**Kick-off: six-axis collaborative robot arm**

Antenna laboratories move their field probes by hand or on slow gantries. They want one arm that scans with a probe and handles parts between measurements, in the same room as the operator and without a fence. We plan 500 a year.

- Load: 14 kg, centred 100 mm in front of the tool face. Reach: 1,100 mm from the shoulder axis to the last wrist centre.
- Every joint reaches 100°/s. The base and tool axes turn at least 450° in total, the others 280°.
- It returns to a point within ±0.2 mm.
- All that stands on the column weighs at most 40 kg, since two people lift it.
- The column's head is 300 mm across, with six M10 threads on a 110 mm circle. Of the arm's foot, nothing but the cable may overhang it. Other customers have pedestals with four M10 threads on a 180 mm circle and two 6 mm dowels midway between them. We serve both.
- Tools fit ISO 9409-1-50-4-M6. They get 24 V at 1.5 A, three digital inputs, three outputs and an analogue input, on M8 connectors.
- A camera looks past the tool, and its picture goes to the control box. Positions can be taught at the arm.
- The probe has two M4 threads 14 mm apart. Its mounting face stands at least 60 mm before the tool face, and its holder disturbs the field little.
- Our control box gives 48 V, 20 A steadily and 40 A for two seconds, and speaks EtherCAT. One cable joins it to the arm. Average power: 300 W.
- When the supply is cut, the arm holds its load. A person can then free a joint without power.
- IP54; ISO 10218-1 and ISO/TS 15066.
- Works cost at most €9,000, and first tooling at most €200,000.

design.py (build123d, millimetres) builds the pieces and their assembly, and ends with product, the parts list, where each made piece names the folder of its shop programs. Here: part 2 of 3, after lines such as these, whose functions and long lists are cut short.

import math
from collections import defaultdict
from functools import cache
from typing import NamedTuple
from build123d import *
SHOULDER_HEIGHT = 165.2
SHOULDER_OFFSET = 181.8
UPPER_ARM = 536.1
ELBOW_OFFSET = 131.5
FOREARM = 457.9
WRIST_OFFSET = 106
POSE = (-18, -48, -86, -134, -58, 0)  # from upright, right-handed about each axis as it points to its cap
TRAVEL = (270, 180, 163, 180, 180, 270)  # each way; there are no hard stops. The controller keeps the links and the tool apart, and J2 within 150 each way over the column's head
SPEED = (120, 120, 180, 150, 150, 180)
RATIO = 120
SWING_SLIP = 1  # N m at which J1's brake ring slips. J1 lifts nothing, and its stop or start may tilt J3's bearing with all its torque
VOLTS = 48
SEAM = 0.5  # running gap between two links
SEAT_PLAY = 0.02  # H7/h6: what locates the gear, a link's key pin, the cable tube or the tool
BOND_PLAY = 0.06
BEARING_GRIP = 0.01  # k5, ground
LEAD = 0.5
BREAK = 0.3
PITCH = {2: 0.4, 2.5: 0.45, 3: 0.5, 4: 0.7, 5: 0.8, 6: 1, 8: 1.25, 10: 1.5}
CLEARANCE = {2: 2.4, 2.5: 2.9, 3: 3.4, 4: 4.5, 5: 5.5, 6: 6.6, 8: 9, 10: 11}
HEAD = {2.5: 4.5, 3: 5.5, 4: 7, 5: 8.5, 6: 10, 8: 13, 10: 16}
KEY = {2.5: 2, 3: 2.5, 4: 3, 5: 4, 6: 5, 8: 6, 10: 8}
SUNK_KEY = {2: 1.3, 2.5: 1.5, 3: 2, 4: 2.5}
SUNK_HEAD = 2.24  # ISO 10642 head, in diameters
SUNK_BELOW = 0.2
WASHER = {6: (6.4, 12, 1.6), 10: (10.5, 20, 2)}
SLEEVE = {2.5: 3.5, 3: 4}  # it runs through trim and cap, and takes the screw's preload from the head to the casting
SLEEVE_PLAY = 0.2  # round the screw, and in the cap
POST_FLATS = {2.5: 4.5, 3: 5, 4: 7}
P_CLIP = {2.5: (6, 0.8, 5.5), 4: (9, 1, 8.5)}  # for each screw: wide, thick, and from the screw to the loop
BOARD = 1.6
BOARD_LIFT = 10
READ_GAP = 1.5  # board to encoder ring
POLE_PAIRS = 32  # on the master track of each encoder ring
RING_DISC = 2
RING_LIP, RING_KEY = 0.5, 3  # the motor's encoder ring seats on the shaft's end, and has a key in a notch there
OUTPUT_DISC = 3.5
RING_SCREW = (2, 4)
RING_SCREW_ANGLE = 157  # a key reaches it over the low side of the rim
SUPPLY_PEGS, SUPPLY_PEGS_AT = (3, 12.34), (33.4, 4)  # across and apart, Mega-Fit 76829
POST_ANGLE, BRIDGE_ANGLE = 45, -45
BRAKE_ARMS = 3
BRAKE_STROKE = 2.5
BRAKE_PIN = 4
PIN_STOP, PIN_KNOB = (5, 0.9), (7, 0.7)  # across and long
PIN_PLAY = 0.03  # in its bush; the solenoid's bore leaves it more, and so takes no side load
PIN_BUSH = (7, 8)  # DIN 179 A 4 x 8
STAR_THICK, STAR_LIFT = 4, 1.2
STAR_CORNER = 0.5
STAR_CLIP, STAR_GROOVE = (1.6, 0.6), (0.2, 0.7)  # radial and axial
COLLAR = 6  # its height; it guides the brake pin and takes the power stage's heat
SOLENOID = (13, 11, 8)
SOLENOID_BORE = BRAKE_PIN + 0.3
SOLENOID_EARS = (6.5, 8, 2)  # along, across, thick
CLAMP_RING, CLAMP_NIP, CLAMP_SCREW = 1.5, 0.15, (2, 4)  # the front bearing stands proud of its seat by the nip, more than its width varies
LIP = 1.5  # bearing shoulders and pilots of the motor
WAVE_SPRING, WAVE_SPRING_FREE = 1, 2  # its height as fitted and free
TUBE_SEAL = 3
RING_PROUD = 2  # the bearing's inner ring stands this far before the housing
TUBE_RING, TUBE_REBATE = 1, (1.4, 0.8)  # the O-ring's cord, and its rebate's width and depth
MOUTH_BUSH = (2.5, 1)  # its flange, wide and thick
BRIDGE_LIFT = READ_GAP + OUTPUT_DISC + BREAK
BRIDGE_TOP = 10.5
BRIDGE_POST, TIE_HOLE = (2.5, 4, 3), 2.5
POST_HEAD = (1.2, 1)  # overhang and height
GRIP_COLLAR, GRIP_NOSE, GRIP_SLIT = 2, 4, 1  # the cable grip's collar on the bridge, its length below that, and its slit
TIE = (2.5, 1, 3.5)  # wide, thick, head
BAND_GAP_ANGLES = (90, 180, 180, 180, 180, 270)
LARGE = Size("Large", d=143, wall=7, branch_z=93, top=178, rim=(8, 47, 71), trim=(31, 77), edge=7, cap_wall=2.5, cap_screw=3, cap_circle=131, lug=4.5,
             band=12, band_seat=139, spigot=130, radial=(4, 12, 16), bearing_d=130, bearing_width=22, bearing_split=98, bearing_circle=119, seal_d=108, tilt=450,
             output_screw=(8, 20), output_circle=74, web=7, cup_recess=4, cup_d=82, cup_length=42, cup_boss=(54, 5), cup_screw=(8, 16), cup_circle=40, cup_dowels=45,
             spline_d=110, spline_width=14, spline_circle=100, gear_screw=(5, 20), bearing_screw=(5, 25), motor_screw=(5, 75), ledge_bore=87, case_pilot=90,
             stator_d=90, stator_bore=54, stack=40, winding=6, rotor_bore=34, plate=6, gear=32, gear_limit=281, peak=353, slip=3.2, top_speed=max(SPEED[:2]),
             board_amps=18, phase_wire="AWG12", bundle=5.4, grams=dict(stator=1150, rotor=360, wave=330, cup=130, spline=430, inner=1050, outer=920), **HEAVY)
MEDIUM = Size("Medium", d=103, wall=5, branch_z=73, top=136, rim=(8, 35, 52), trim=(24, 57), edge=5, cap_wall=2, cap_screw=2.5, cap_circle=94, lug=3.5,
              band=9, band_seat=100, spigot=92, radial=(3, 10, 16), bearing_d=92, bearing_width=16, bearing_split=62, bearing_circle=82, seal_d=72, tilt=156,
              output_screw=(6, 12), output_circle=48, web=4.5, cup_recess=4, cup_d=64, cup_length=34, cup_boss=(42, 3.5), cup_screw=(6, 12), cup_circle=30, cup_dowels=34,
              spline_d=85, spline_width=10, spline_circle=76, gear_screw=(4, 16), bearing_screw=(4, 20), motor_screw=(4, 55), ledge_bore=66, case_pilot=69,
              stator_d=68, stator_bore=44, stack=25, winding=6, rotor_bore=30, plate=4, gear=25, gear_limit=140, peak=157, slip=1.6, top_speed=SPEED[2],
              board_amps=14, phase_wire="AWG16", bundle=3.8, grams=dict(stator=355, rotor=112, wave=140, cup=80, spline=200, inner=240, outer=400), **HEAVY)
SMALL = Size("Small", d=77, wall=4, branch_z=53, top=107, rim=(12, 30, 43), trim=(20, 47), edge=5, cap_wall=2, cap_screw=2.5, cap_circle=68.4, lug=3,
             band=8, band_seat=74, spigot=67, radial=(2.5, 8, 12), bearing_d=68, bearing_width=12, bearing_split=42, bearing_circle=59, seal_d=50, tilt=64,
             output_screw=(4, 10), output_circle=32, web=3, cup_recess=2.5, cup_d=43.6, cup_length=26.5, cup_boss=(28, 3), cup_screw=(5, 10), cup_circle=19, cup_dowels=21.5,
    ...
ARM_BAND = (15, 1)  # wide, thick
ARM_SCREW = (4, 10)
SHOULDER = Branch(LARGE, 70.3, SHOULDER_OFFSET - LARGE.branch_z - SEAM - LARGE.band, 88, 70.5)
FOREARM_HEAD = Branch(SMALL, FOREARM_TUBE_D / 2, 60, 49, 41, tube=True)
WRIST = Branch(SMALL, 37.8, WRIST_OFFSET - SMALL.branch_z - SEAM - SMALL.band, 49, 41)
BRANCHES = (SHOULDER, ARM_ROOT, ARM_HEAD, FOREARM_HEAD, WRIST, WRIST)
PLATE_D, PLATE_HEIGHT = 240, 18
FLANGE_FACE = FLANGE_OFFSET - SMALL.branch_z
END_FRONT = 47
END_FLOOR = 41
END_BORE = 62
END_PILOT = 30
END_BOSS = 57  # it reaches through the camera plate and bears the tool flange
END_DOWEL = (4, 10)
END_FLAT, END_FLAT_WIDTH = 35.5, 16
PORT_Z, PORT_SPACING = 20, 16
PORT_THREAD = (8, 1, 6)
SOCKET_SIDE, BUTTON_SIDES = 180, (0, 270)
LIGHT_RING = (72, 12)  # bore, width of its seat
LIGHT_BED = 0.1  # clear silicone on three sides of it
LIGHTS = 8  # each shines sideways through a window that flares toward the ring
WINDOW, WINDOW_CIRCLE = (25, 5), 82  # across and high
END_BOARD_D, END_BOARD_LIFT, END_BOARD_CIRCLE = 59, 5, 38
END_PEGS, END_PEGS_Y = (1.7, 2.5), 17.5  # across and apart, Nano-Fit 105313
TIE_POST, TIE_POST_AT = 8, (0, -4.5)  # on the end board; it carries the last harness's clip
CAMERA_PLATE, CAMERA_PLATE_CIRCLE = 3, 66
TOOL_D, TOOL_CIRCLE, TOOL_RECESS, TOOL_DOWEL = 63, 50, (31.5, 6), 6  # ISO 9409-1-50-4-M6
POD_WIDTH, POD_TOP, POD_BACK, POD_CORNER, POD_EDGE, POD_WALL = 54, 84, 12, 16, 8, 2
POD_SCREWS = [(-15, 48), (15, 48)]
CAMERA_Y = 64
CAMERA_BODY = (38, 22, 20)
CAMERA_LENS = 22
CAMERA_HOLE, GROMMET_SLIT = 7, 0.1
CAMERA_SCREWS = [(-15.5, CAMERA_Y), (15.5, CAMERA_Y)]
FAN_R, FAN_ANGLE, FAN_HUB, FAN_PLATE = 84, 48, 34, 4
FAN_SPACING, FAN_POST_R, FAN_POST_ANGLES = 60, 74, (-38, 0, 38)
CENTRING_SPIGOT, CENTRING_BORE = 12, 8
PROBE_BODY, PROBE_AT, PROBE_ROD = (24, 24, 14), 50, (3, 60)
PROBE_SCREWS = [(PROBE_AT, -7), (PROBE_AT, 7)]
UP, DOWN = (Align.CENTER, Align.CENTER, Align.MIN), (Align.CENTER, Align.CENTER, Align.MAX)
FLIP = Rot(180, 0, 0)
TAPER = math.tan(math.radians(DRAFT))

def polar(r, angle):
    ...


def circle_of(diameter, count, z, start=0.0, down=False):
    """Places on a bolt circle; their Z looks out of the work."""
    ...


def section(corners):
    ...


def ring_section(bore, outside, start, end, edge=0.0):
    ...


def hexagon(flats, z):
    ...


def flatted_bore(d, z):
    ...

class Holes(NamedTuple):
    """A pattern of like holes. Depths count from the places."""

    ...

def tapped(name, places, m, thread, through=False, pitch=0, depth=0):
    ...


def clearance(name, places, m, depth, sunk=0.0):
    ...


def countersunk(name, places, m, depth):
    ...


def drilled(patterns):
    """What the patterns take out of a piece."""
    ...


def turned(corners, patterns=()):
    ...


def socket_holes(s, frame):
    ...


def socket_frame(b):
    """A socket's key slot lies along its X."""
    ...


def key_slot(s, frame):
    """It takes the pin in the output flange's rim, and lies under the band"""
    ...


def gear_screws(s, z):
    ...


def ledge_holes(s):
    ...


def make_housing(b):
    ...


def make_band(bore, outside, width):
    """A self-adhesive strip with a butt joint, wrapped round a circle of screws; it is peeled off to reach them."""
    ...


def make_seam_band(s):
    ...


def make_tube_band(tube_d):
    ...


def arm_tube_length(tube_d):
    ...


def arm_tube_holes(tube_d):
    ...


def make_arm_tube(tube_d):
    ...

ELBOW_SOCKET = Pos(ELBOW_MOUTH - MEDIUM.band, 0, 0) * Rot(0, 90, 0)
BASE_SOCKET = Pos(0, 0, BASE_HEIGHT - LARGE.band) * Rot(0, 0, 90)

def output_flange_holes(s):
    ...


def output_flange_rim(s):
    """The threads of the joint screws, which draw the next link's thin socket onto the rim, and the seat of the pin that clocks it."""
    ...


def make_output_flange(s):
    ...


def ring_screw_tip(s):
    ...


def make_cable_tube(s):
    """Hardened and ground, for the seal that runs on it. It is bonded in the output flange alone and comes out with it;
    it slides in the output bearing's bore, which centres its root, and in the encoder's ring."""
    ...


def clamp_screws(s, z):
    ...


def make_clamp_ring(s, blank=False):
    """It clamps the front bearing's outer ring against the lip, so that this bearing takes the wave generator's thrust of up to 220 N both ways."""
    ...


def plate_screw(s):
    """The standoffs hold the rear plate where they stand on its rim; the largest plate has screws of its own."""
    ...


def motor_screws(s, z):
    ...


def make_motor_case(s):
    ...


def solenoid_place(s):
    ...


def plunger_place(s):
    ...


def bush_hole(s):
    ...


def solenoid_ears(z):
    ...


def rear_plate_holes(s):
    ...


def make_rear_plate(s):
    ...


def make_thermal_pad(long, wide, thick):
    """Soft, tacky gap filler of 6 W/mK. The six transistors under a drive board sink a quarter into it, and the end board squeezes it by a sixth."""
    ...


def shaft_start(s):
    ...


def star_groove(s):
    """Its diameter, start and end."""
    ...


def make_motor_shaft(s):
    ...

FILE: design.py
@cache
def make_brake_star(s, stock=0.0):
    """Each flank is undercut to lie flat on the pin's side, so that no load pushes the pin out. At top speed the pin goes 2 mm in before the next arm comes.
    The star sits on a tolerance ring, which holds 1.5 times the weight's torque and slips at under 70 % of the gear's momentary limit.
    It turns between the shaft's shoulder and a steel retaining ring."""
    tip, root = s.star
    flank = [(Rot(0, 0, s.star_arm) * Pos(r, -BRAKE_PIN / 2)).position for r in (root / 2 - 1, tip / 2 + 2)]
    with BuildPart() as star:
        with BuildSketch() as outline:
            Circle(root / 2)
            with PolarLocations(0, BRAKE_ARMS):
                Polygon(*[(p.X, -p.Y) for p in flank], *[(p.X, p.Y) for p in flank[::-1]], align=None)
            Circle(tip / 2, mode=Mode.INTERSECT)
            fillet(outline.vertices(), STAR_CORNER)
            Circle(s.shaft_end_d / 2 - stock, mode=Mode.SUBTRACT)
        extrude(amount=STAR_THICK)
    return star.part


def board_hole(m):
    return m + 0.2


@cache
def make_drive_board(s):
    with BuildPart() as board:
        with BuildSketch():
            Circle(s.board_d / 2)
            Circle(s.cable_tube / 2 + 1, mode=Mode.SUBTRACT)
            with PolarLocations(s.post_circle / 2, 4, POST_ANGLE):
                Circle(board_hole(s.post) / 2, mode=Mode.SUBTRACT)
            if s is LARGE:
                (across, apart), (x, y) = SUPPLY_PEGS, SUPPLY_PEGS_AT
                with Locations(Pos(x, y) * Rot(0, 0, 90), Pos(-y, -x)), GridLocations(apart, 0, 2, 1):
                    Circle(across / 2, mode=Mode.SUBTRACT)
        extrude(amount=BOARD)
    return board.part


def bridge_leg(s):
    return s.post + 0.2


def bridge_outline(s):
    with BuildSketch() as outline:
        SlotCenterToCenter(s.post_circle, 2 * bridge_leg(s))
        Circle(s.ring_ball.outside / 2 + 2)
        fillet(outline.vertices().sort_by_distance((0, 0, 0))[:4], 7)
    return outline.sketch


def bridge_bore(s):
    """The seat of the encoder's bearing, a relief over its inner ring, and the way for the wires."""
    r, floor, way_r = (s.ring_ball.outside - BEARING_GRIP) / 2, BRIDGE_LIFT + s.ring_ball.width, s.tube_bore / 2
    return [(0, BRIDGE_LIFT), (r + BREAK, BRIDGE_LIFT), (r, BRIDGE_LIFT + BREAK), (r, floor), (r - 1, floor), (r - 1, floor + 0.2), (way_r, floor + 0.2), (way_r, BRIDGE_TOP), (0, BRIDGE_TOP)]


def bridge_post_r(s):
    return s.tube_bore / 2 + POST_HEAD[0] + 0.2


def post_outline(s, more=0.0):
    with BuildSketch() as outline:
        with Locations((bridge_post_r(s) + BRIDGE_POST[0] / 2, 0)):
            Rectangle(BRIDGE_POST[0] + 2 * more, BRIDGE_POST[1] + 2 * more)
    return outline.sketch


def bridge_holes(s):
    return clearance("bridge screws", circle_of(s.post_circle, 2, 0, down=True), s.post, BRIDGE_TOP)


def tie_radii(s):
    return s.encoder / 2 + TIE_HOLE - BREAK, s.post_circle / 2 - bridge_leg(s) - TIE_HOLE + BREAK


def tie_holes(s):
    return Holes("tie holes", [Pos(r, 0, BRIDGE_TOP) for r in tie_radii(s)], TIE_HOLE, BRIDGE_TOP - BRIDGE_LIFT, through=True)


@cache
def make_cable_bridge(s):
    """It stands on the board and carries the output encoder's ring in a ball bearing. The head of its post keeps the cable grip and its tie down;
    the other harness is tied through two holes in its arm."""
    with BuildPart() as bridge:
        extrude(bridge_outline(s), BRIDGE_TOP)
        Box(s.post_circle - 2 * bridge_leg(s), s.post_circle, BRIDGE_LIFT, align=UP, mode=Mode.SUBTRACT)
        extrude(Pos(0, 0, BRIDGE_TOP) * post_outline(s), BRIDGE_POST[2])
        extrude(Pos(0, 0, BRIDGE_TOP + BRIDGE_POST[2]) * post_outline(s, POST_HEAD[0]), POST_HEAD[1])
        revolve(section(bridge_bore(s)), Axis.Z, mode=Mode.SUBTRACT)
        add(drilled([bridge_holes(s), tie_holes(s)]), mode=Mode.SUBTRACT)
    return bridge.part


def grip_section(s):
    """Seat in the bridge, collar, and a nose that lines the tube's mouth without touching it; the bore flares at both ends."""
    seat, bore, high = s.tube_bore / 2, s.bundle / 2, BRIDGE_POST[2]
    return [(bore + 0.8, -GRIP_NOSE), (seat - LEAD, -GRIP_NOSE), (seat - BREAK, -LIP), (seat, -1), (seat, 0), (seat + GRIP_COLLAR, 0), (seat + GRIP_COLLAR, high),
            (bore, high, LEAD), (bore, -1)]


@cache
def make_cable_grip(s):
    """A soft, slit bush that is wrapped round the strands after their plugs have passed. The tie closes it on them, on the joint's axis,
    and draws its flat against the post, which takes the twist."""
    with BuildPart() as grip:
        revolve(section(grip_section(s)), Axis.Z)
        split(bisect_by=Plane.YZ.offset(bridge_post_r(s)), keep=Keep.BOTTOM)
        Box(s.cable_tube, GRIP_SLIT, 4 * GRIP_NOSE, align=(Align.MAX, Align.CENTER, Align.CENTER), mode=Mode.SUBTRACT)
    return grip.part


@cache
def make_grip_tie(s):
    """As drawn tight round the grip and the post."""
    (wide, thick, head), r = TIE, s.tube_bore / 2 + GRIP_COLLAR
    back, side = bridge_post_r(s) + BRIDGE_POST[0], BRIDGE_POST[1] / 2
    leaves = math.degrees(math.atan2(side, back) + math.acos(r / math.hypot(back, side)))
    with BuildSketch() as inside:
        with BuildLine():
            wrap = CenterArc((0, 0), r, leaves, 360 - 2 * leaves)
            Polyline(wrap @ 1, (back, -side), (back, side), wrap @ 0)
        make_face()
    with BuildPart() as tie:
        with BuildSketch():
            offset(inside.sketch, thick)
            with Locations((-r - head / 2, 0)):
                Rectangle(head, head)
            add(inside.sketch, mode=Mode.SUBTRACT)
        extrude(amount=wide)
    return tie.part


# ================================================================ inside a joint: bought pieces
def bearing_screw_seat(s):
    return s.ledge + 2 * s.bearing_screw[0] + 1 - s.bearing_screw[1]


@cache
def make_bearing_outer(s):
    m, seal = s.bearing_screw[0], 1 + s.seal_width
    r, split_r, relief = (s.bearing_d - SEAT_PLAY) / 2, s.bearing_split / 2 + 0.05, s.ledge_bore / 2
    screws = clearance("bearing screws", circle_of(s.bearing_circle, s.screws, 1, down=True), m, s.bearing_width, bearing_screw_seat(s) - 1)
    return turned([(s.seal_d / 2, 1, BREAK), (r, 1, LEAD), (r, s.ledge, LEAD), (relief, s.ledge), (relief, s.cup_start), (split_r, s.cup_start), (split_r, seal),
                   (s.seal_d / 2, seal)], [screws])


def cup_dowels(s, z):
    return circle_of(s.cup_dowels, 2, z, 180 / s.screws)


def cup_dowel_foot(s):
    return s.cup_start + s.cup_boss[1] - s.dowel[1] - 0.2


def bearing_inner_holes(s):
    m, width = s.output_screw[0], s.cup_start + RING_PROUD
    return [tapped("output screws", circle_of(s.output_circle, s.screws, -RING_PROUD, down=True), m, width, through=True),
            tapped("flexspline screws", circle_of(s.cup_circle, s.screws, s.cup_start), s.cup_screw[0], width, through=True),
            Holes("flexspline dowels", cup_dowels(s, s.cup_start), s.dowel[0], s.cup_start - cup_dowel_foot(s)),
            Holes("dowel", circle_of(s.output_circle, 1, -RING_PROUD, 180 / s.screws, down=True), s.dowel[0], s.dowel[1] / 2)]


@cache
def make_bearing_inner(s):
    return turned(ring_section(s.cable_tube + SEAT_PLAY, s.bearing_split, -RING_PROUD, s.cup_start, BREAK), bearing_inner_holes(s))


@cache
def make_lip_seal(shaft, outside, width):
    """Its open side, at the top, faces the grease. It is drawn as fitted, without the oversize of its rim and lip"""
    bore, r, wall = shaft / 2, outside / 2, (outside - shaft) / 8
    return turned([(bore + wall, 0), (r, 0), (r, width), (r - wall, width), (r - wall, 1), (bore + 1.8 * wall, 1), (bore + wall, width - 0.5), (bore, width - 0.5), (bore, width - 1)])


@cache
def make_flexspline(s):
    r, bore, (boss, thick), end = s.cup_d / 2, s.cable_tube / 2 + 0.5, s.cup_boss, s.gear_end
    cup = [(bore, s.cup_start), (boss / 2, s.cup_start), (boss / 2, s.cup_start + 1), (r, s.cup_start + 1), (r, end), (r - 0.6, end), (r - 0.6, s.cup_start + 1.6),
           (boss / 2, s.cup_start + 1.6), (boss / 2, s.cup_start + thick), (bore, s.cup_start + thick)]
    return turned(cup, [clearance("flexspline screws", circle_of(s.cup_circle, s.screws, s.cup_start + thick), s.cup_screw[0], thick),
                        Holes("flexspline dowels", cup_dowels(s, s.cup_start + thick), s.dowel[0], thick, through=True)])


def spline_holes(s):
    return [tapped("gear screws", gear_screws(s, s.spline_start), s.gear_screw[0], s.spline_width, through=True),
            tapped("motor screws", motor_screws(s, s.gear_end), s.motor_screw[0], s.spline_width, through=True)]


@cache
def make_circular_spline(s):
    """Its teeth have their whole width. It is ordered with tapped holes: screwed to the housing from the front, it takes the motor from the cap's side."""
    r, bore = (s.spline_d - SEAT_PLAY) / 2, s.cup_d / 2 + 0.1
    return turned([(bore, s.spline_start), (r, s.spline_start, BREAK), (r, s.gear_end, BREAK), (bore, s.gear_end)], spline_holes(s))


@cache
def make_wave_generator(s):
    """The cam with its thin ball bearing; its hub is ordered with a bore for the shaft's flat, a seat for the tube's seal,
    and a nose that shuts the front bearing's inner ring in against the shaft's shoulder."""
    r, hub, nose, start = s.cup_d / 2 - 0.7, s.shaft_end_d / 2 + 4, s.ball.split / 2 - 0.2, shaft_start(s) - TUBE_SEAL
    races = [(0.78 * r, s.spline_start), (0.78 * r, s.spline_start + 1), (0.95 * r, s.spline_start + 1), (0.95 * r, s.spline_start)]
    with BuildPart() as cam:
        revolve(section([(0, start), (hub, start), (hub, s.spline_start), *races, (r, s.spline_start, BREAK), (r, s.wave_end), (nose, s.wave_end),
                         (nose, s.front_bearing), (0, s.front_bearing)]), Axis.Z)
        extrude(flatted_bore(s.shaft_end_d, shaft_start(s)), s.front_bearing - start, mode=Mode.SUBTRACT)
        with Locations((0, 0, start)):
            Cylinder(s.tube_seal_d / 2, TUBE_SEAL, align=UP, mode=Mode.SUBTRACT)
    return cam.part


@cache
def make_stator(s):
    """A laminated stack of 18 slots between its potted end windings."""
    with BuildPart() as stator:
        with BuildSketch(Plane.XY.offset(s.stack_start)):
            Circle((s.stator_d - BOND_PLAY) / 2)
            Circle(s.stator_bore / 2, mode=Mode.SUBTRACT)
            with PolarLocations(s.stator_bore / 2, 18):
                Rectangle(1.2, 1.5, mode=Mode.SUBTRACT)
        extrude(amount=s.stack)
        revolve(section(ring_section(s.stator_bore + 2, s.stator_d - 4, s.stack_start - s.winding, s.stack_end + s.winding, 0.8)), Axis.Z)
    return stator.part


@cache
def make_rotor(s):
    """A steel hub with 16 magnets."""
    r = s.stator_bore / 2 - 0.5
    with BuildPart() as rotor:
        with BuildSketch(Plane.XY.offset(s.stack_start)):
            Circle(r)
            Circle(s.rotor_bore / 2, mode=Mode.SUBTRACT)
            with PolarLocations(r, 16):
                Rectangle(4, 1, mode=Mode.SUBTRACT)
        extrude(amount=s.stack)
    return rotor.part


def ball_track(ball, play):
    r, middle = ball.split / 2 + play, ball.width / 2
    return [(r, middle - 0.8), (r - 0.6, middle - 0.4), (r - 0.6, middle + 0.4), (r, middle + 0.8)]


@cache
def make_ball_inner(ball):
    corners = ring_section(ball.bore, ball.split, 0, ball.width, BREAK)
    return turned(corners[:2] + ball_track(ball, 0) + corners[2:])


@cache
def make_ball_outer(ball):
    """With its balls, drawn as a rib that runs in the inner ring's groove."""
    return turned(ring_section(ball.split + 0.06, ball.outside, 0, ball.width, BREAK) + ball_track(ball, 0.03)[::-1])


@cache
def make_wave_spring(s):
    """As fitted, without its waves"""
    return turned(ring_section(s.ball.outside - 5, s.ball.outside - 0.6, 0, WAVE_SPRING))


@cache
def make_tolerance_ring(s):
    """As fitted, without its corrugations"""
    return turned(ring_section(s.shaft_tail_d - 0.08, s.shaft_end_d + 0.08, 0, STAR_THICK, 0.1))


@cache
def make_star_clip(s):
    root, (wide, thick) = star_groove(s)[0], STAR_CLIP
    return make_band(root, root + 2 * wide, thick)


@cache
def make_motor_encoder_ring(s):
    """Z0 is the shaft's end, on which its lip seats. The compound is put in its bore, and so is wiped toward the lip, away from the brake."""
    bore, under = (s.shaft_tail_d + BOND_PLAY) / 2, RING_LIP - RING_DISC
    with BuildPart() as ring:
        with Locations(Pos(s.shaft_bore / 2 + 0.1, 0, LEAD) * Rot(0, 90, 0)):
            Cylinder((RING_KEY - BOND_PLAY) / 2, RING_KEY, align=UP)
        split(bisect_by=Plane.XY, keep=Keep.BOTTOM)
        revolve(section([(bore, under, 0.2), (s.encoder / 2, under), (s.encoder / 2, RING_LIP), (s.shaft_bore / 2, RING_LIP), (s.shaft_bore / 2, 0), (bore, 0)]), Axis.Z)
    return ring.part


@cache
def make_mouth_bush(s):
    """It lines the output flange where the strands bend out of the tube."""
    (wide, thick), r = MOUTH_BUSH, (s.cable_tube + BOND_PLAY) / 2 + SEAT_PLAY
    return turned([(s.tube_bore / 2, -thick, thick), (r + wide, -thick, BREAK), (r + wide, 0), (r, 0), (r, LIP, 0.2), (s.tube_bore / 2, LIP)])


def ring_screw_hole(s):
    return tapped("set screw", [Pos(s.encoder / 2, 0, OUTPUT_DISC / 2) * Rot(0, 90, 0)], RING_SCREW[0], (s.encoder - s.cable_tube) / 2, through=True)


@cache
def make_output_encoder_ring(s):
    """The shoulder of its hub sets the reader's gap; a set screw on the cable tube's flat clocks and drives it."""
    bore, hub, shoulder, seat = (s.cable_tube + SEAT_PLAY) / 2, (s.ring_ball.bore + BEARING_GRIP) / 2, s.ring_ball.split / 2 - 0.2, BRIDGE_LIFT - READ_GAP
    return turned([(bore, 0, BREAK), (s.encoder / 2, 0, BREAK), (s.encoder / 2, OUTPUT_DISC, BREAK), (shoulder, OUTPUT_DISC), (shoulder, seat), (hub, seat),
                   (hub, seat + s.ring_ball.width, BREAK), (bore, seat + s.ring_ball.width)], [ring_screw_hole(s)])


@cache
def make_solenoid():
    long, wide, high = SOLENOID
    along, across, thick = SOLENOID_EARS
    with BuildPart() as frame:
        Box(long, wide, high, align=(Align.MIN, Align.CENTER, Align.MIN))
        with Locations((along, 0)):
            Box(5, 2 * across + 5, thick, align=UP)
        with Locations(*solenoid_ears(0)):
            Hole(CLEARANCE[2.5] / 2)
        with Locations(Pos(0, 0, high / 2) * Rot(0, 90, 0)):
            Cylinder(SOLENOID_BORE / 2, long, align=UP, mode=Mode.SUBTRACT)
    return frame.part


@cache
def make_pin_bush():
    """Hardened and ground. At J3's top speed the star strikes with 0.4 J and about 4 kN; the bush spreads that over the boss at under 400 MPa."""
    return turned(ring_section(BRAKE_PIN + PIN_PLAY, PIN_BUSH[0] + SEAT_PLAY, -PIN_BUSH[1], 0, 0.2))


@cache
def make_brake_pin(s):
    """The plunger, drawn pulled in: the brake is off. Its stop collar ends the stroke and leaves a gap behind the knob.
    With the cap off and the link held up, a pull on the knob frees the joint without power."""
    z, tip = SOLENOID[0] + BRAKE_STROKE, s.collar_r - s.solenoid_r
    corners = [(0, tip), (BRAKE_PIN / 2, tip, 0.2), (BRAKE_PIN / 2, z)]
    for across, long in (PIN_STOP, PIN_KNOB):
        corners += [(across / 2, z), (across / 2, z := z + long)]
    return turned([*corners, (0, z)])


# ================================================================ end module
END_SOCKET = Pos(0, 0, SEAM + SMALL.band) * FLIP * Rot(0, 0, 90)
CAMERA_LEAD = Pos(0, SMALL.r, PORT_Z) * Rot(-90, 0, 0)
CAMERA_FACE = END_FRONT + CAMERA_PLATE
FLANGE_BACK = CAMERA_FACE + 0.2
WINDOWS = circle_of(WINDOW_CIRCLE, LIGHTS, END_FLOOR - LEAD, 180 / LIGHTS)


def end_body_section():
    s, neck, ring = SMALL, SEAM + SMALL.band, END_FRONT - LIGHT_RING[1]
    seat = LIGHT_RING[0] / 2 - LIGHT_BED
    return [(s.spigot / 2, SEAM, LEAD), (s.band_seat / 2, SEAM), (s.band_seat / 2, neck), (s.r, neck), (s.r, ring), (seat, ring), (seat, END_FRONT, LEAD),
            (END_BOSS / 2, END_FRONT), (END_BOSS / 2, FLANGE_BACK, BREAK), (END_PILOT / 2, FLANGE_BACK, LEAD), (END_PILOT / 2, END_FLOOR),
            (END_BORE / 2, END_FLOOR), (END_BORE / 2, neck), (s.spigot / 2, neck)]


def ports(side):
    return [Rot(0, 0, side) * Pos(END_FLAT, y, PORT_Z) * Rot(0, 90, 0) for y in (-PORT_SPACING / 2, PORT_SPACING / 2)]


def port_holes(side):
    return tapped("ports", ports(side), PORT_THREAD[0], PORT_THREAD[2] + 1.5, through=True, pitch=PORT_THREAD[1])


def end_dowel(z):
    return circle_of(TOOL_CIRCLE, 1, z, 270)


def camera_plate_screws(z):
    return circle_of(CAMERA_PLATE_CIRCLE, 4, z, 45)


def end_body_face_holes():
    wall = FLANGE_BACK - END_FLOOR
    return [tapped("flange screws", circle_of(TOOL_CIRCLE, 8, FLANGE_BACK, 22.5), 3, wall, through=True),
            tapped("standoffs", circle_of(END_BOARD_CIRCLE, 4, FLANGE_BACK, POST_ANGLE), 2.5, wall, through=True),
            tapped("camera plate", camera_plate_screws(END_FRONT), 2.5, 6.5),
            Holes("dowel", end_dowel(FLANGE_BACK), END_DOWEL[0], END_DOWEL[1] / 2, reamed=True)]


def end_body_wall_holes():
    return [socket_holes(SMALL, END_SOCKET),
            Holes("camera lead", [CAMERA_LEAD], CAMERA_HOLE, SMALL.r - END_BORE / 2, through=True)]


@cache
def make_end_body():
    sides = (SOCKET_SIDE, *BUTTON_SIDES)
    with BuildPart() as body:
        revolve(section(end_body_section()), Axis.Z)
        with Locations(*[Rot(0, 0, side) * Pos(END_FLAT + 5, 0, PORT_Z) for side in sides]):
            Box(10, SMALL.d, END_FLAT_WIDTH, mode=Mode.SUBTRACT)
        with Locations(*WINDOWS):
            Cylinder(WINDOW[0] / 2, WINDOW[1], align=DOWN, mode=Mode.SUBTRACT)
        add(key_slot(SMALL, END_SOCKET), mode=Mode.SUBTRACT)
        add(drilled([*end_body_face_holes(), *end_body_wall_holes(), *map(port_holes, sides)]), mode=Mode.SUBTRACT)
    return body.part


@cache
def make_end_board():
    with BuildPart() as board:
        with BuildSketch():
            Circle(END_BOARD_D / 2)
            with Locations(*circle_of(END_BOARD_CIRCLE, 4, 0, POST_ANGLE), TIE_POST_AT):
                Circle(board_hole(2.5) / 2, mode=Mode.SUBTRACT)
            with Locations((0, END_PEGS_Y)), GridLocations(END_PEGS[1], 0, 2, 1):
                Circle(END_PEGS[0] / 2, mode=Mode.SUBTRACT)
        extrude(amount=BOARD)
    return board.part


def light_ring_section():
    return ring_section(LIGHT_RING[0], SMALL.d, 0, LIGHT_RING[1] - 2 * LIGHT_BED, BREAK)


@cache
def make_light_ring():
    with BuildPart() as ring:
        revolve(section(light_ring_section()), Axis.Z)
    return ring.part


def tool_flange_section():
    pilot, (recess, deep) = (END_PILOT - SEAT_PLAY) / 2, TOOL_RECESS
    return [(0, FLANGE_BACK - 4), (pilot, FLANGE_BACK - 4, LEAD), (pilot, FLANGE_BACK), (TOOL_D / 2, FLANGE_BACK, BREAK), (TOOL_D / 2, FLANGE_FACE, LEAD),
            (recess / 2, FLANGE_FACE, LEAD), (recess / 2, FLANGE_FACE - deep), (0, FLANGE_FACE - deep)]


def tool_flange_holes():
    thick = FLANGE_FACE - FLANGE_BACK
    return [tapped("tool screws", circle_of(TOOL_CIRCLE, 4, FLANGE_FACE, 45), 6, thick, through=True),
            Holes("tool dowel", circle_of(TOOL_CIRCLE, 1, FLANGE_FACE, 90), TOOL_DOWEL, thick, through=True, reamed=True),
            clearance("flange screws", circle_of(TOOL_CIRCLE, 8, FLANGE_FACE, 22.5), 3, thick, 3.5),
            Holes("dowel", end_dowel(FLANGE_FACE), END_DOWEL[0] + SEAT_PLAY, thick, through=True, reamed=True)]


@cache
def make_tool_flange():
    with BuildPart() as flange:
        revolve(section(tool_flange_section()), Axis.Z)
        add(drilled(tool_flange_holes()), mode=Mode.SUBTRACT)
    return flange.part


def camera_plate_holes():
    return countersunk("camera plate", camera_plate_screws(CAMERA_PLATE), 2.5, CAMERA_PLATE)


@cache
def make_camera_plate(blank=False):
    with BuildPart() as plate:
        with BuildSketch():
            Circle(SMALL.r)
            with Locations((0, POD_TOP / 2)):
                RectangleRounded(POD_WIDTH, POD_TOP, POD_CORNER)
            Circle(END_BOSS / 2 + 0.15, mode=Mode.SUBTRACT)
            with Locations((0, CAMERA_Y)):
                Circle(CAMERA_LENS / 2 + 0.15, mode=Mode.SUBTRACT)
            with Locations(*POD_SCREWS, *CAMERA_SCREWS):
                Circle(CLEARANCE[3] / 2, mode=Mode.SUBTRACT)
        extrude(amount=CAMERA_PLATE)
        if not blank:
            add(drilled([camera_plate_holes()]), mode=Mode.SUBTRACT)
    return plate.part


def pod_shape(inset):
    with BuildPart() as shape:
        with BuildSketch(Plane.XY.offset(END_FRONT)):
            with Locations((0, POD_TOP / 2)):
                RectangleRounded(POD_WIDTH - 2 * inset, POD_TOP - 2 * inset, POD_CORNER - inset)
        extrude(amount=POD_BACK + inset - END_FRONT, taper=1)
        fillet(shape.edges().group_by(Axis.Z)[0], POD_EDGE - inset)
    return shape.part


def pod_saddle():
    return Solid.make_cone(SMALL.r + 0.2 + END_FRONT * TAPER, SMALL.r + 0.2, END_FRONT)


@cache
def make_camera_pod():
    with BuildPart() as pod:
        add(pod_shape(0))
        add(pod_shape(POD_WALL), mode=Mode.SUBTRACT)
        add(pod_saddle(), mode=Mode.SUBTRACT)
        with Locations(*POD_SCREWS):
            Cylinder(CLEARANCE[3] / 2, POD_BACK + POD_WALL, align=UP, mode=Mode.SUBTRACT)
    return pod.part


def camera_holes():
    return [tapped("camera screws", [Pos(x, y, END_FRONT) for x, y in CAMERA_SCREWS], 3, 6)]


@cache
def make_camera():
    """An autofocus camera with a ring of lights round its lens"""
    with BuildPart() as camera:
        with Locations((0, CAMERA_Y, END_FRONT)):
            Box(*CAMERA_BODY, align=DOWN)
            Cylinder(CAMERA_LENS / 2, CAMERA_PLATE + 1, align=UP)
        with Locations((0, CAMERA_Y, CAMERA_FACE)):
            Cylinder(CAMERA_LENS / 2 - 1, 1, align=UP, mode=Mode.SUBTRACT)
            Cone(3, 5, 2, align=DOWN, mode=Mode.SUBTRACT)
        add(drilled(camera_holes()), mode=Mode.SUBTRACT)
    return camera.part


@cache
def make_wire_seal():
    """A slit rubber plug. It is laid round the camera's three leads after their plugs have passed the hole, which then presses the slit shut.
    It is drawn with one bore"""
    r, wall = CAMERA_HOLE / 2, SMALL.r - END_BORE / 2 + 0.2
    with BuildPart() as seal:
        revolve(section([(1.2, -wall - 1.5), (r - 0.3, -wall - 1.5), (r + 0.6, -wall), (r, -wall), (r, 0), (r + 1, 0), (r + 1, 1), (1.2, 1)]), Axis.Z)
        Box(CAMERA_HOLE, GROMMET_SLIT, 4 * wall, align=(Align.MAX, Align.CENTER, Align.CENTER), mode=Mode.SUBTRACT)
    return seal.part


@cache
def make_camera_glass():
    return turned(ring_section(0, CAMERA_LENS - 2.2, 0, 1))


@cache
def make_tool_socket(pins):
    """M8 round socket to IEC 61076-2-104."""
    m, _, length = PORT_THREAD
    with BuildPart() as socket:
        revolve(section([(0, -length), (m / 2, -length, BREAK), (m / 2, 0), (5, 0), (5, 7, BREAK), (4, 7), (4, 3), (2.8, 3), (2.8, 6.5), (0, 6.5)]), Axis.Z)
        extrude(hexagon(11, 0), 2.5)
        with Locations(*circle_of(3.6, pins, 6.5)):
            Cylinder(0.4, 3, align=DOWN, mode=Mode.SUBTRACT)
    return socket.part


@cache
def make_button():
    m, _, length = PORT_THREAD
    return turned([(0, -length), (m / 2, -length, BREAK), (m / 2, 0), (6, 0), (6, 2, LEAD), (4, 2), (4, 3.5, LEAD), (0, 3.5)])


def centring_disc_section():
    """It fits the recess of an ISO 9409-1-50 flange and is pressed into the probe plate"""
    r, spigot, back = (TOOL_RECESS[0] - SEAT_PLAY) / 2, CENTRING_SPIGOT / 2 + 0.04, 0.2 - TOOL_RECESS[1]
    return [(CENTRING_BORE / 2, back, BREAK), (r, back, LEAD), (r, 0, BREAK), (spigot, 0), (spigot, FAN_PLATE, LEAD), (CENTRING_BORE / 2, FAN_PLATE, BREAK)]


@cache
def make_centring_disc():
    with BuildPart() as disc:
        revolve(section(centring_disc_section()), Axis.Z)
    return disc.part


def probe_plate_holes():
    return [Holes("centring disc", [Pos(0, 0, FAN_PLATE)], CENTRING_SPIGOT, FAN_PLATE, through=True, reamed=True),
            Holes("tool dowel", circle_of(TOOL_CIRCLE, 1, FAN_PLATE, 270), TOOL_DOWEL + SEAT_PLAY, FAN_PLATE, through=True, reamed=True)]


@cache
def make_probe_plate(blank=False):
    with BuildPart() as plate:
        with BuildSketch():
            with BuildLine():
                rim = CenterArc((0, 0), FAN_R, -FAN_ANGLE, 2 * FAN_ANGLE)
                hub = CenterArc((0, 0), FAN_HUB, 115, 130)
                Line(rim @ 1, hub @ 0)
                Line(hub @ 1, rim @ 0)
            make_face()
            with PolarLocations(TOOL_CIRCLE / 2, 4, 45):
                Circle(CLEARANCE[6] / 2, mode=Mode.SUBTRACT)
            with Locations(*[polar(FAN_POST_R, angle) for angle in FAN_POST_ANGLES], *PROBE_SCREWS):
                Circle(CLEARANCE[4] / 2, mode=Mode.SUBTRACT)
        extrude(amount=FAN_PLATE)
        if not blank:
            add(drilled(probe_plate_holes()), mode=Mode.SUBTRACT)
    return plate.part


def probe_holes():
    return [tapped("probe screws", [Pos(x, y) * FLIP for x, y in PROBE_SCREWS], 4, 8)]

@cache
def make_probe():
    with BuildPart() as probe:
        with Locations((PROBE_AT, 0)):
            Box(*PROBE_BODY, align=UP)
        with Locations(Pos(PROBE_AT + PROBE_BODY[0] / 2, 0, PROBE_BODY[2] - 5) * Rot(0, 90, 0)):
            Cylinder(PROBE_ROD[0] / 2, PROBE_ROD[1], align=UP)
        add(drilled(probe_holes()), mode=Mode.SUBTRACT)
    return probe.part


# ================================================================ standard parts
def keyed(corners, key, top, depth):
    with BuildPart() as screw:
        revolve(section(corners), Axis.Z)
        extrude(hexagon(key, top), -depth, mode=Mode.SUBTRACT)
    return screw.part


@cache
def make_cap_screw(m, length):
    return keyed([(0, -length), (m / 2, -length, m / 10), (m / 2, 0), (HEAD[m] / 2, 0), (HEAD[m] / 2, m, m / 10), (0, m)], KEY[m], m, 0.55 * m)


@cache
def make_sunk_screw(m, length):
    head = SUNK_HEAD * m / 2
    return keyed([(0, -length), (m / 2, -length, m / 10), (m / 2, m / 2 - head), (head, 0), (0, 0)], SUNK_KEY[m], 0, 0.44 * m)


@cache
def make_button_screw(m, length):
    head = [(0.95 * m, 0), (0.95 * m, 0.08 * m), (0.87 * m, 0.22 * m), (0.4 * m, 0.55 * m), (0, 0.55 * m)]
    return keyed([(0, -length), (m / 2, -length, m / 10), (m / 2, 0), *head], SUNK_KEY[m], 0.55 * m, 0.35 * m)


@cache
def make_set_screw(m, length):
    return keyed([(0, -length), (m / 2, -length, m / 10), (m / 2, 0), (0, 0)], m / 2, 0, m / 2)


@cache
def make_washer(m):
    bore, outside, thick = WASHER[m]
    return turned(ring_section(bore, outside, 0, thick))


@cache
def make_sleeve(m, length):
    return turned(ring_section(m + SLEEVE_PLAY, SLEEVE[m], 0, length))


def clip_loop(m, bundle):
    """The middle of a P-clip's loop; the bundle runs along Z."""
    _, thick, reach = P_CLIP[m]
    return Pos(reach, 0, bundle / 2 + thick) * Rot(90, 0, 0)


@cache
def make_p_clip(m, bundle):
    """As screwed shut."""
    wide, thick, reach = P_CLIP[m]
    with BuildPart() as clip:
        Cylinder(wide / 2, 2 * thick, align=UP)
        Box(reach, wide, 2 * thick, align=(Align.MIN, Align.CENTER, Align.MIN))
        with Locations(clip_loop(m, bundle)):
            Cylinder(bundle / 2 + thick, wide)
            Hole(bundle / 2)
        Hole(CLEARANCE[m] / 2)
    return clip.part


@cache
def make_o_ring(bore, cord):
    with BuildPart() as ring:
        Torus((bore + cord) / 2, cord / 2)
    return ring.part


@cache
def make_dowel(d, length):
    """Ground to m6, and drawn at its nominal size"""
    return turned(ring_section(0, d, 0, length, d / 10))


@cache
def make_standoff(m, length, stud=0):
    """Hexagon spacer: tapped at both ends, or with a stud at the lower one."""
    with BuildPart() as post:
        extrude(hexagon(POST_FLATS[m], 0), length)
        with Locations((0, 0, length)):
            Cylinder(m / 2, standoff_thread(length), align=DOWN, mode=Mode.SUBTRACT)
        if stud:
            Cylinder(m / 2, stud, align=DOWN)
        else:
            Cylinder(m / 2, standoff_thread(length), align=UP, mode=Mode.SUBTRACT)
    return post.part


def standoff_thread(length):
    return min(length - 1, 9)


# ================================================================ where the joints stand
def joint_frame(link, s, crossing, cap, branch):
    """A joint's own frame, from the point where its branch leaves its axis."""
    return link * Plane(crossing, x_dir=branch, z_dir=cap).location * Pos(0, 0, -s.branch_z)


FOREARM_OFFSET = SHOULDER_OFFSET - ELBOW_OFFSET
PLATE_FRAME = Rot(0, 0, -90 - POSE[0])
BASE_FRAME = PLATE_FRAME * Pos(0, 0, PLATE_HEIGHT)
SHOULDER_FRAME = Pos(0, 0, PLATE_HEIGHT + SHOULDER_HEIGHT)
UPPER_FRAME = SHOULDER_FRAME * Rot(POSE[1], 0, 0)
ELBOW_FRAME = UPPER_FRAME * Pos(FOREARM_OFFSET, 0, UPPER_ARM) * Rot(POSE[2], 0, 0)
WRIST_FRAME = ELBOW_FRAME * Pos(WRIST_OFFSET, 0, FOREARM) * Rot(-POSE[3], 0, 0)
HAND_FRAME = WRIST_FRAME * Pos(0, 0, WRIST_OFFSET) * Rot(0, 0, -POSE[4])
JOINT_FRAMES = (joint_frame(SHOULDER_FRAME, LARGE, (0, 0, 0), (0, 0, 1), (1, 0, 0)),
                joint_frame(UPPER_FRAME, LARGE, (SHOULDER_OFFSET, 0, 0), (1, 0, 0), (0, 0, 1)),
                joint_frame(UPPER_FRAME, MEDIUM, (SHOULDER_OFFSET, 0, UPPER_ARM), (1, 0, 0), (0, 0, -1)),
                joint_frame(ELBOW_FRAME, SMALL, (0, 0, FOREARM), (-1, 0, 0), (0, 0, -1)),
                joint_frame(WRIST_FRAME, SMALL, (0, 0, 0), (0, 0, -1), (-1, 0, 0)),
                joint_frame(HAND_FRAME, SMALL, (0, 0, 0), (-1, 0, 0), (0, 0, -1)))
END_FRAME = JOINT_FRAMES[5] * Rot(0, 0, POSE[5] - 90) * FLIP
END_BOARD_FRAME = END_FRAME * Pos(0, 0, END_FLOOR - END_BOARD_LIFT) * Rot(0, 180, 0)
END_CLIP = END_BOARD_FRAME * Pos(*TIE_POST_AT, BOARD + TIE_POST) * Rot(0, 0, 270)
SOCKET_FRAMES = (BASE_FRAME * BASE_SOCKET, JOINT_FRAMES[0] * socket_frame(SHOULDER), ELBOW_FRAME * ELBOW_SOCKET,
                 JOINT_FRAMES[4] * socket_frame(WRIST), JOINT_FRAMES[5] * socket_frame(WRIST), END_FRAME * END_SOCKET)
LINKS = ("base", "shoulder", "upper arm", "forearm", "wrist 1", "wrist 2", "tool")
HOUSED_IN = (1, 2, 2, 3, 4, 5)  # the link that carries each joint's housing
OUTPUT_ON = (0, 1, 3, 4, 5, 6)  # and its output flange


def point(frame, x=0.0, y=0.0, z=0.0):
    return [round(v, 4) for v in (frame * Pos(x, y, z)).position]


def way(frame, x=0.0, y=0.0, z=1.0):
    return [round(v, 6) for v in ((frame * Pos(x, y, z)).position - frame.position).normalized()]


# ================================================================ pieces, copies and order of assembly
PIECES, SHAPES, PLACES = {}, {}, defaultdict(list)
BODIES = defaultdict(list, {link: [] for link in LINKS})
JOINS, ORDER, JOINTS, COUPLES, DRIVES = [], [], [], [], []
DARK, MID, PALE = "#5a534d paint", "#706b67 paint", "#a9a298 paint"
ALUMINIUM, STRONG_ALUMINIUM, CAST, SHEET, STEEL = "aluminium 6061-T6", "aluminium 7075-T6", "aluminium A356", "aluminium 5052-H32", "alloy steel 42CrMo4"
STAINLESS, HARD_STAINLESS = "stainless steel 304", "stainless steel 420"


def flange_metal(s):
    """Steel where the whole arm's moment bends an output flange."""
    return (STEEL, "blackened steel") if s is LARGE else (STRONG_ALUMINIUM, "aluminium")


def made(name, shape, material, finish):
    PIECES[name], SHAPES[name] = {"folder": name.lower().replace(" ", "_"), "material": material, "finish": finish}, shape
    return name


def bought(name, shape, sold_as, holes=(), **facts):
    PIECES[name], SHAPES[name] = {"bought": sold_as, **facts}, shape
    if threads := [thread(False, h.tap, point(p), point(p, z=-h.thread)) for h in holes if h.tap for p in h.places]:
        PIECES[name]["threads"] = threads
    return name


def thread(male, m, start, end, pitch=0):
    return {"male": male, "d": m, "pitch": pitch or PITCH[m], "from": start, "to": end}


def cap_screw(m, length):
    return bought(f"Cap screw M{m}x{length}", make_cap_screw(m, length), f"ISO4762 M{m}x{length}", finish="blackened steel")


def sunk_screw(m, length):
    return bought(f"Countersunk screw M{m}x{length}", make_sunk_screw(m, length), f"ISO10642 M{m}x{length}")


def button_screw(m, length):
    return bought(f"Button screw M{m}x{length}", make_button_screw(m, length), f"ISO7380 M{m}x{length}", finish="blackened steel")


def dowel(d, length):
    return bought(f"Dowel {d}x{length}", make_dowel(d, length), f"ISO2338 {d}x{length}")


def standoff(name, m, length, stud=0, material="steel", finish="zinc steel"):
    deep = standoff_thread(length)
    ends = [thread(False, m, [0, 0, length], [0, 0, length - deep]), thread(bool(stud), m, [0, 0, 0], [0, 0, -stud or deep])]
    return bought(name, make_standoff(m, length, stud), f"hexagon spacer M{m} x {length}, {'male' if stud else 'female'}-female", material=material, finish=finish, threads=ends)


def washer(m):
    return bought(f"Washer M{m}", make_washer(m), f"ISO7089 M{m}")


def sleeve(m, length):
    return bought(f"Sleeve {SLEEVE[m]}x{length:g}", make_sleeve(m, length), f"spacer sleeve for M{m}, {SLEEVE[m]} x {length:g}", material="steel", finish="zinc steel")


def lip_seal(name, shaft, outside, width):
    return bought(name, make_lip_seal(shaft, outside, width), f"lip seal {shaft} x {outside} x {width}", material="rubber NBR", finish="black rubber")


def place(piece, body, *places):
    names = [f"{piece}-{len(PLACES[piece]) + k + 1}" for k in range(len(places))]
    PLACES[piece] += places
    BODIES[body] += names
    return names


def copies(piece):
    return [spot * SHAPES[piece] for spot in PLACES[piece]]


def put(names, frame, sense=1, travel=60):
    """A step along a frame's Z."""
    return {"put": names, "from": way(frame, z=sense), "travel": travel}


def lifted(names, frame, rise, angle=0):
    """A step that comes from the side, and then down a frame's Z."""
    return {"put": names, "path": [[rise * v for v in way(frame)], [100 * v for v in way(frame, *polar(1, angle), 0)]]}


def screwed(screw, body, frame, holes):
    """A step for each screw of a pattern."""
    sunk = holes.counterbore[1] if holes.counterbore else SUNK_BELOW if holes.countersink else 0
    return [put(place(screw, body, frame * p * Pos(0, 0, -sunk)), frame * p, 1, 20 if holes.countersink else 60) for p in holes.places]


def together(steps):
    return {**steps[0], "put": [name for step in steps for name in step["put"]]}


def group(name, steps):
    ORDER.append({"group": name, "steps": steps})
    return [f"@{name}"]


def join(first, second, how):
    JOINS.append([first[0], second[0], how])


def clipped(name, body, frame, m, length, bundle):
    """The steps that close a P-clip round a harness."""
    clip = bought(name, make_p_clip(m, bundle), f"nylon P-clip for a {bundle} mm bundle, M{m}", material="PA6", finish="white plastic")
    return [put(place(clip, body, frame), frame), put(place(cap_screw(m, length), body, frame * Pos(0, 0, 2 * P_CLIP[m][1])), frame)]


def reducer(s, part, shape, key, holes=()):
    return bought(f"{s.name} {part}", shape, f"strain wave reducer, high-torque cup set, size {s.gear}, {RATIO}:1", holes, material="steel", finish="steel", grams=s.grams[key])


def ball_bearing(ball, turning, housed, frame):
    return (place(bought(f"Bearing {ball.name} inner ring", make_ball_inner(ball), f"BEARING {ball.name}", material="steel", finish="steel"), turning, frame)
            + place(bought(f"Bearing {ball.name} outer ring", make_ball_outer(ball), f"BEARING {ball.name}", material="steel", finish="steel"), housed, frame))


def encoder_ring(s, side, shape, bore, holes=()):
    sold_as = f"magnetic nonius encoder ring {s.encoder} x {bore}, {POLE_PAIRS} pairs of {s.pole} mm poles"
    return bought(f"{s.rear} {side} encoder ring", shape, sold_as, holes, material="aluminium", finish="blackened steel")


def build_motor(axis, s, f, housed):
    """Motor, wave generator, brake and motor encoder of one joint: a unit that goes in and comes out on the cap's side."""
    spinning = f"{axis} rotor"
    motor = f"frameless brushless motor {s.stator_d} x {s.stack}, {VOLTS} V, {s.motor_torque:.2f} N m, {s.torque_per_amp:.3f} N m/A, with a thermistor in its winding"
    shaft = place(made(f"{s.name} motor shaft", make_motor_shaft(s), STEEL, "blackened steel"), spinning, f)
    rotor = place(bought(f"{s.name} rotor", make_rotor(s), motor, material="steel", finish="steel", grams=s.grams["rotor"]), spinning, f)
    stator = place(bought(f"{s.name} stator", make_stator(s), motor, material="steel", finish="copper", grams=s.grams["stator"]), housed, f)
    case = place(made(f"{s.name} motor case", make_motor_case(s), ALUMINIUM, "aluminium"), housed, f)
    plate = place(made(f"{s.name} rear plate", make_rear_plate(s), ALUMINIUM, "aluminium"), housed, f)
    front, rear = (ball_bearing(s.ball, spinning, housed, f * Pos(0, 0, z)) for z in (s.front_bearing, s.rear_bearing))
    waves = f"wave spring washer for a {s.ball.outside} mm seat, {s.spring_strip} thick, {s.spring_waves} waves, {WAVE_SPRING_FREE} high when free"
    spring = place(bought(f"{s.rear} wave spring", make_wave_spring(s), waves, material="spring steel", finish="steel", flexible=True),
                   housed, f * Pos(0, 0, s.rear_bearing + s.ball.width))
    cam = place(reducer(s, "wave generator", make_wave_generator(s), "wave"), spinning, f)
    seal = place(lip_seal(f"{s.rear} tube seal", s.cable_tube, s.tube_seal_d, TUBE_SEAL), spinning, f * Pos(0, 0, shaft_start(s)) * FLIP)
    fits, slip, finish = (axis, SWING_SLIP, "blackened steel") if axis == "J1" else (s.name, s.slip, "steel")
    clutch = place(bought(f"{fits} tolerance ring", make_tolerance_ring(s), f"tolerance ring {s.shaft_end_d} x {STAR_THICK}, slipping at {slip} N m",
                          material="spring steel", finish=finish, flexible=True), spinning, f * Pos(0, 0, s.star_start))
    star = place(made(f"{s.rear} brake star", make_brake_star(s), STEEL, "blackened steel"), spinning, f * Pos(0, 0, s.star_start))
    clip = place(bought(f"{s.rear} retaining ring", make_star_clip(s), f"light retaining ring for a {s.shaft_tail_d:g} mm shaft, {STAR_CLIP[1]} thick",
                        material="spring steel", finish="blackened steel", flexible=True), spinning, f * Pos(0, 0, star_groove(s)[1]))
    ring = place(encoder_ring(s, "motor", make_motor_encoder_ring(s), s.shaft_tail_d), spinning, f * Pos(0, 0, s.shaft_stop))
    clamp = place(made(f"{s.rear} clamp ring", make_clamp_ring(s), STAINLESS, "stainless steel"), housed, f * Pos(0, 0, s.front_bearing - CLAMP_RING))
    clamping = place(sunk_screw(*CLAMP_SCREW), housed, *[f * p for p in clamp_screws(s, s.front_bearing - CLAMP_RING)])
    brake, plunger = f * solenoid_place(s), f * plunger_place(s)
    coil = (f"pull solenoid 12 V 1.5 W, pulled in by {VOLTS} V for 50 ms, {BRAKE_STROKE} mm stroke, with 1 N return spring, knob, "
            f"and hardened {BRAKE_PIN} mm locking pin for a guide {s.pin_guide} long")
    solenoid = place(bought(f"{s.rear} brake solenoid", make_solenoid(), coil, material="steel", finish="#2f5fa8 plastic", grams=8), housed, brake)
    pin = place(bought(f"{s.rear} brake pin", make_brake_pin(s), coil, material="steel", finish="steel"), f"{axis} brake pin", plunger)
    shield = plate
    if s.bushed:
        bush = place(bought("Brake pin bush", make_pin_bush(), f"hardened guide bush DIN 179 A {BRAKE_PIN} x {PIN_BUSH[1]}, 62 HRC", material="steel", finish="steel"),
                     housed, f * bush_hole(s).places[0])
        join(bush, plate, "press")
        shield = group(f"{axis} rear plate", [{"put": plate}, put(bush, plunger)])
    posts = place(standoff(f"{s.name} standoff", s.post, BOARD_LIFT, 10 if plate_screw(s) == s.post else 6), housed,
                  *[f * p for p in circle_of(s.post_circle, 4, s.plate_end, POST_ANGLE)])
    plate_screws = [together(screwed(cap_screw(4, 16), housed, f, rear_plate_holes(s)[0]))] if plate_screw(s) != s.post else []
    for first, second in ((rotor, shaft), (stator, case), (ring, shaft), (cam, shaft)):  # retaining compound, each against a shoulder
        join(first, second, "glue")
    for first, second in ((front, shaft), (rear, shaft), (front[1:], case), (cam, shaft), (seal, cam), (clutch, shaft), (star, clutch)):
        join(first, second, "press")
    join(clip, shaft, "snap")
    core = group(f"{axis} shaft", [{"put": shaft}, put(rotor, f, 1, 70), put(rear, f)])
    # A sleeve through the clamp ring backs the front bearing's inner ring while the shaft is pressed in
    unit = group(f"{axis} motor", [{"put": case}, put(stator, f), put(front, f, -1), put(clamp, f, -1), put(clamping, f, -1), put(core, f, 1, 90), put(spring, f),
                                   put(shield, f), *plate_screws, put(posts, f), put(cam, f, -1), put(seal, f, -1), put(clutch, f), put(star, f), put(clip, f),
                                   put(solenoid + pin, plunger), put(place(cap_screw(2.5, 5), housed, *[brake * p for p in solenoid_ears(SOLENOID_EARS[2])]), f), put(ring, f)])
    JOINTS.append({"name": spinning, "type": "hinge", "on": housed, "moves": spinning, "at": point(f, z=s.stack_start), "axis": way(f)})
    JOINTS.append({"name": f"{axis} brake", "type": "slide", "on": housed, "moves": f"{axis} brake pin", "at": point(plunger), "axis": way(plunger, z=-1),
                   "range": [0, BRAKE_STROKE], "holds_by": solenoid + pin})  # the coil holds the pin in, and its spring holds it out
    return unit, stator + rotor, cam, plate


def fit_board(axis, s, f, housed, output, plate):
    """The drive board on its thermal pad, and over it the bridge with the output encoder's ring."""
    pad = place(made(f"{s.rear} thermal pad", make_thermal_pad(*s.pad), "silicone", "#8fa3b5 rubber"), housed, f * Pos(0, s.pad_r, s.plate_end + COLLAR))
    board = place(made(f"{s.name} drive board", make_drive_board(s), "FR4", "green plastic"), housed, f * Pos(0, 0, s.board_z))
    board_screws = place(cap_screw(s.post, 6), housed, *[f * p for p in circle_of(s.post_circle, 2, s.board_top, POST_ANGLE)])
    bridge = place(made(f"{s.rear} cable bridge", make_cable_bridge(s), ALUMINIUM, "aluminium"), housed, f * Pos(0, 0, s.board_top) * Rot(0, 0, BRIDGE_ANGLE))
    bridge_screws = place(cap_screw(s.post, 20), housed, *[f * p for p in circle_of(s.post_circle, 2, s.board_top + BRIDGE_TOP, BRIDGE_ANGLE)])
    bearing = ball_bearing(s.ring_ball, output, housed, f * Pos(0, 0, s.board_top + BRIDGE_LIFT))
    on_tube, (x, z) = f * Rot(0, 0, RING_SCREW_ANGLE), ring_screw_tip(s)
    ring = place(encoder_ring(s, "output", make_output_encoder_ring(s), s.cable_tube, [ring_screw_hole(s)]), output, on_tube * Pos(0, 0, s.board_top + READ_GAP))
    in_ring = on_tube * Pos(x + RING_SCREW[1], 0, z) * Rot(0, 90, 0)
    grub = place(bought("Set screw M{}x{}".format(*RING_SCREW), make_set_screw(*RING_SCREW), "ISO4026 M{}x{}".format(*RING_SCREW)), output, in_ring)
    for first, second, how in ((pad, plate, "glue"), (bearing, ring, "press"), (bearing[1:], bridge, "press")):
        join(first, second, how)
    encoder = group(f"{axis} encoder", [{"put": bridge}, put(bearing, f, -1), put(ring, f, -1)])
    return [put(pad, f), put(board, f), put(board_screws, f), put(encoder, f), put(bridge_screws, f), put(grub, in_ring)]


def build_joint(k):
    """One joint in its housing, with the cap still off."""
    axis, b, f = f"J{k + 1}", BRANCHES[k], JOINT_FRAMES[k]
    s, housed, output = b.size, LINKS[HOUSED_IN[k]], LINKS[OUTPUT_ON[k]]
    JOINTS.append({"name": axis, "type": "hinge", "on": LINKS[k], "moves": LINKS[k + 1], "at": point(f, z=s.cup_start / 2), "axis": way(f),
                   "range": [-TRAVEL[k] - POSE[k], TRAVEL[k] - POSE[k]]})
    out = SOCKET_FRAMES[k] * Pos(0, 0, s.band + SEAM)
    motor, motor_parts, cam, plate = build_motor(axis, s, f, housed)
    housing_name = ("Shoulder housing", "Arm root housing", "Arm head housing", "Forearm head housing", "Wrist housing", "Wrist housing")[k]
    housing = place(made(housing_name, make_housing(b), CAST, MID if b is FOREARM_HEAD else DARK), housed, f)
    spline = place(reducer(s, "circular spline", make_circular_spline(s), "spline", spline_holes(s)), housed, f)
    cup = place(reducer(s, "flexspline", make_flexspline(s), "cup"), output, out)
    rollers = f"crossed roller output bearing {s.bearing_d} x {s.bearing_width}, {s.tilt} N m tilting moment, with mounting holes"
    inner = place(bought(f"{s.name} output bearing inner ring", make_bearing_inner(s), rollers, bearing_inner_holes(s), material="steel", finish="steel", grams=s.grams["inner"]), output, out)
    outer = place(bought(f"{s.name} output bearing outer ring", make_bearing_outer(s), rollers, material="steel", finish="steel", grams=s.grams["outer"]), housed, f)
    seal = place(lip_seal(f"{s.name} lip seal", s.bearing_split, s.seal_d, s.seal_width), housed, f * Pos(0, 0, 1))
    cup_pins = place(dowel(*s.dowel), output, *[out * p for p in cup_dowels(s, cup_dowel_foot(s))])
    pin = place(dowel(*s.dowel), output, out * circle_of(s.output_circle, 1, -RING_PROUD - s.dowel[1] / 2, 180 / s.screws)[0])
    flange = place(made(f"{s.name} output flange", make_output_flange(s), *flange_metal(s)), output, out)
    key_seat = output_flange_rim(s)[1]
    in_rim = out * key_seat.places[0] * Pos(0, 0, -key_seat.depth)
    key = place(dowel(*s.dowel), output, in_rim)
    tube = place(made(f"{s.name} cable tube", make_cable_tube(s), HARD_STAINLESS, "stainless steel"), output, f * Rot(0, 0, RING_SCREW_ANGLE))
    cup_screws = place(cap_screw(*s.cup_screw), output, *[out * p for p in circle_of(s.cup_circle, s.screws, s.cup_start + s.cup_boss[1])])
    bearing_screws = place(cap_screw(*s.bearing_screw), housed, *[f * p for p in circle_of(s.bearing_circle, s.screws, bearing_screw_seat(s), down=True)])
    tube_ring = place(bought(f"{s.rear} tube O-ring", make_o_ring(s.cable_tube, TUBE_RING), f"ORING {s.cable_tube}x{TUBE_RING}"), output, out * Pos(0, 0, -RING_PROUD - TUBE_REBATE[1] / 2))
    liner = place(bought(f"{s.rear} mouth bush", make_mouth_bush(s), f"nylon shoulder bush {s.tube_bore:g} x {s.cable_tube} x {LIP}", material="PA6", finish="white plastic"),
                  output, out * Pos(0, 0, s.tube_start - LIP))
    for first, second in ((seal, outer), (pin, inner), (cup_pins[:1], inner), (cup_pins[1:], inner), (key, flange), (liner, flange)):
        join(first, second, "press")
    for bonded in (tube, liner):
        join(bonded, flange, "glue")
    gear = group(f"{axis} gear", [{"put": inner + outer}, put(seal, f, -1), put(pin, f, -1), put(cup_pins, f), put(cup, f), put(cup_screws, f)])
    spindle = group(f"{axis} output", [{"put": flange}, put(key, in_rim), put(liner, f, -1), put(tube, f), put(tube_ring, f, 1, s.top)])
    COUPLES.append({"follows": f"{axis} rotor", "drive": axis, "ratio": RATIO if HOUSED_IN[k] > OUTPUT_ON[k] else -RATIO, "between": cam + cup, "unit": True})
    limit = s.peak if k else SWING_SLIP * RATIO  # the controller keeps J1's motor under what its brake ring passes
    DRIVES.append({"joint": axis, "by": motor_parts, "rated": min(s.rated, limit), "peak": limit, "speed": SPEED[k], "brake": True})
    # The flexspline is meshed with the circular spline first; the wave generator goes in last, turned slowly
    return group(f"{axis} joint", [{"put": housing}, put(spline, f, 1, s.top), together(screwed(cap_screw(*s.gear_screw), housed, f, ledge_holes(s)[1])),
                                   put(gear, f, -1, 70), put(bearing_screws, f, -1),
                                   put(spindle, f, -1, s.top), together(screwed(cap_screw(*s.output_screw), output, out, output_flange_holes(s)[0])),
                                   put(motor, f, 1, s.top), put(place(cap_screw(*s.motor_screw), housed, *[f * p for p in motor_screws(s, s.plate_end)]), f, 1, s.top),
                                   *fit_board(axis, s, f, housed, output, plate)])


def close_seam(k, holder):
    """Radial screws through a socket into an output flange, and the band that covers them."""
    s, body, frame = BRANCHES[k].size, LINKS[OUTPUT_ON[k]], SOCKET_FRAMES[k]
    band = place(made(f"{s.name} seam band", make_seam_band(s), "rubber EPDM", "#c2bab0 rubber"), body, frame * Rot(0, 0, BAND_GAP_ANGLES[k]))
    join(band, holder, "glue")
    return [*screwed(sunk_screw(*s.radial[:2]), body, frame, socket_holes(s, Pos())), {"put": band, "in_place": "wound"}]


def fit_tube(name, tube_d, body, frame, head, castings, finish):
    """An arm tube bonded on its spigot, and the joint at its far end."""
    tube = place(made(f"{name} tube", make_arm_tube(tube_d), ALUMINIUM, finish), body, frame)
    bands = place(made(f"{name} band", make_tube_band(tube_d), "rubber EPDM", "#544d47 rubber"), body, frame, frame * Pos(0, 0, arm_tube_length(tube_d) - ARM_BAND[0]))
    near, far = (screwed(sunk_screw(*ARM_SCREW), body, frame, holes) for holes in arm_tube_holes(tube_d))
    for bonded in bands + castings:
        join([bonded], tube, "glue")
    return [put(tube, frame), *near, put(head, frame), *far, {"put": bands, "in_place": "wound"}]
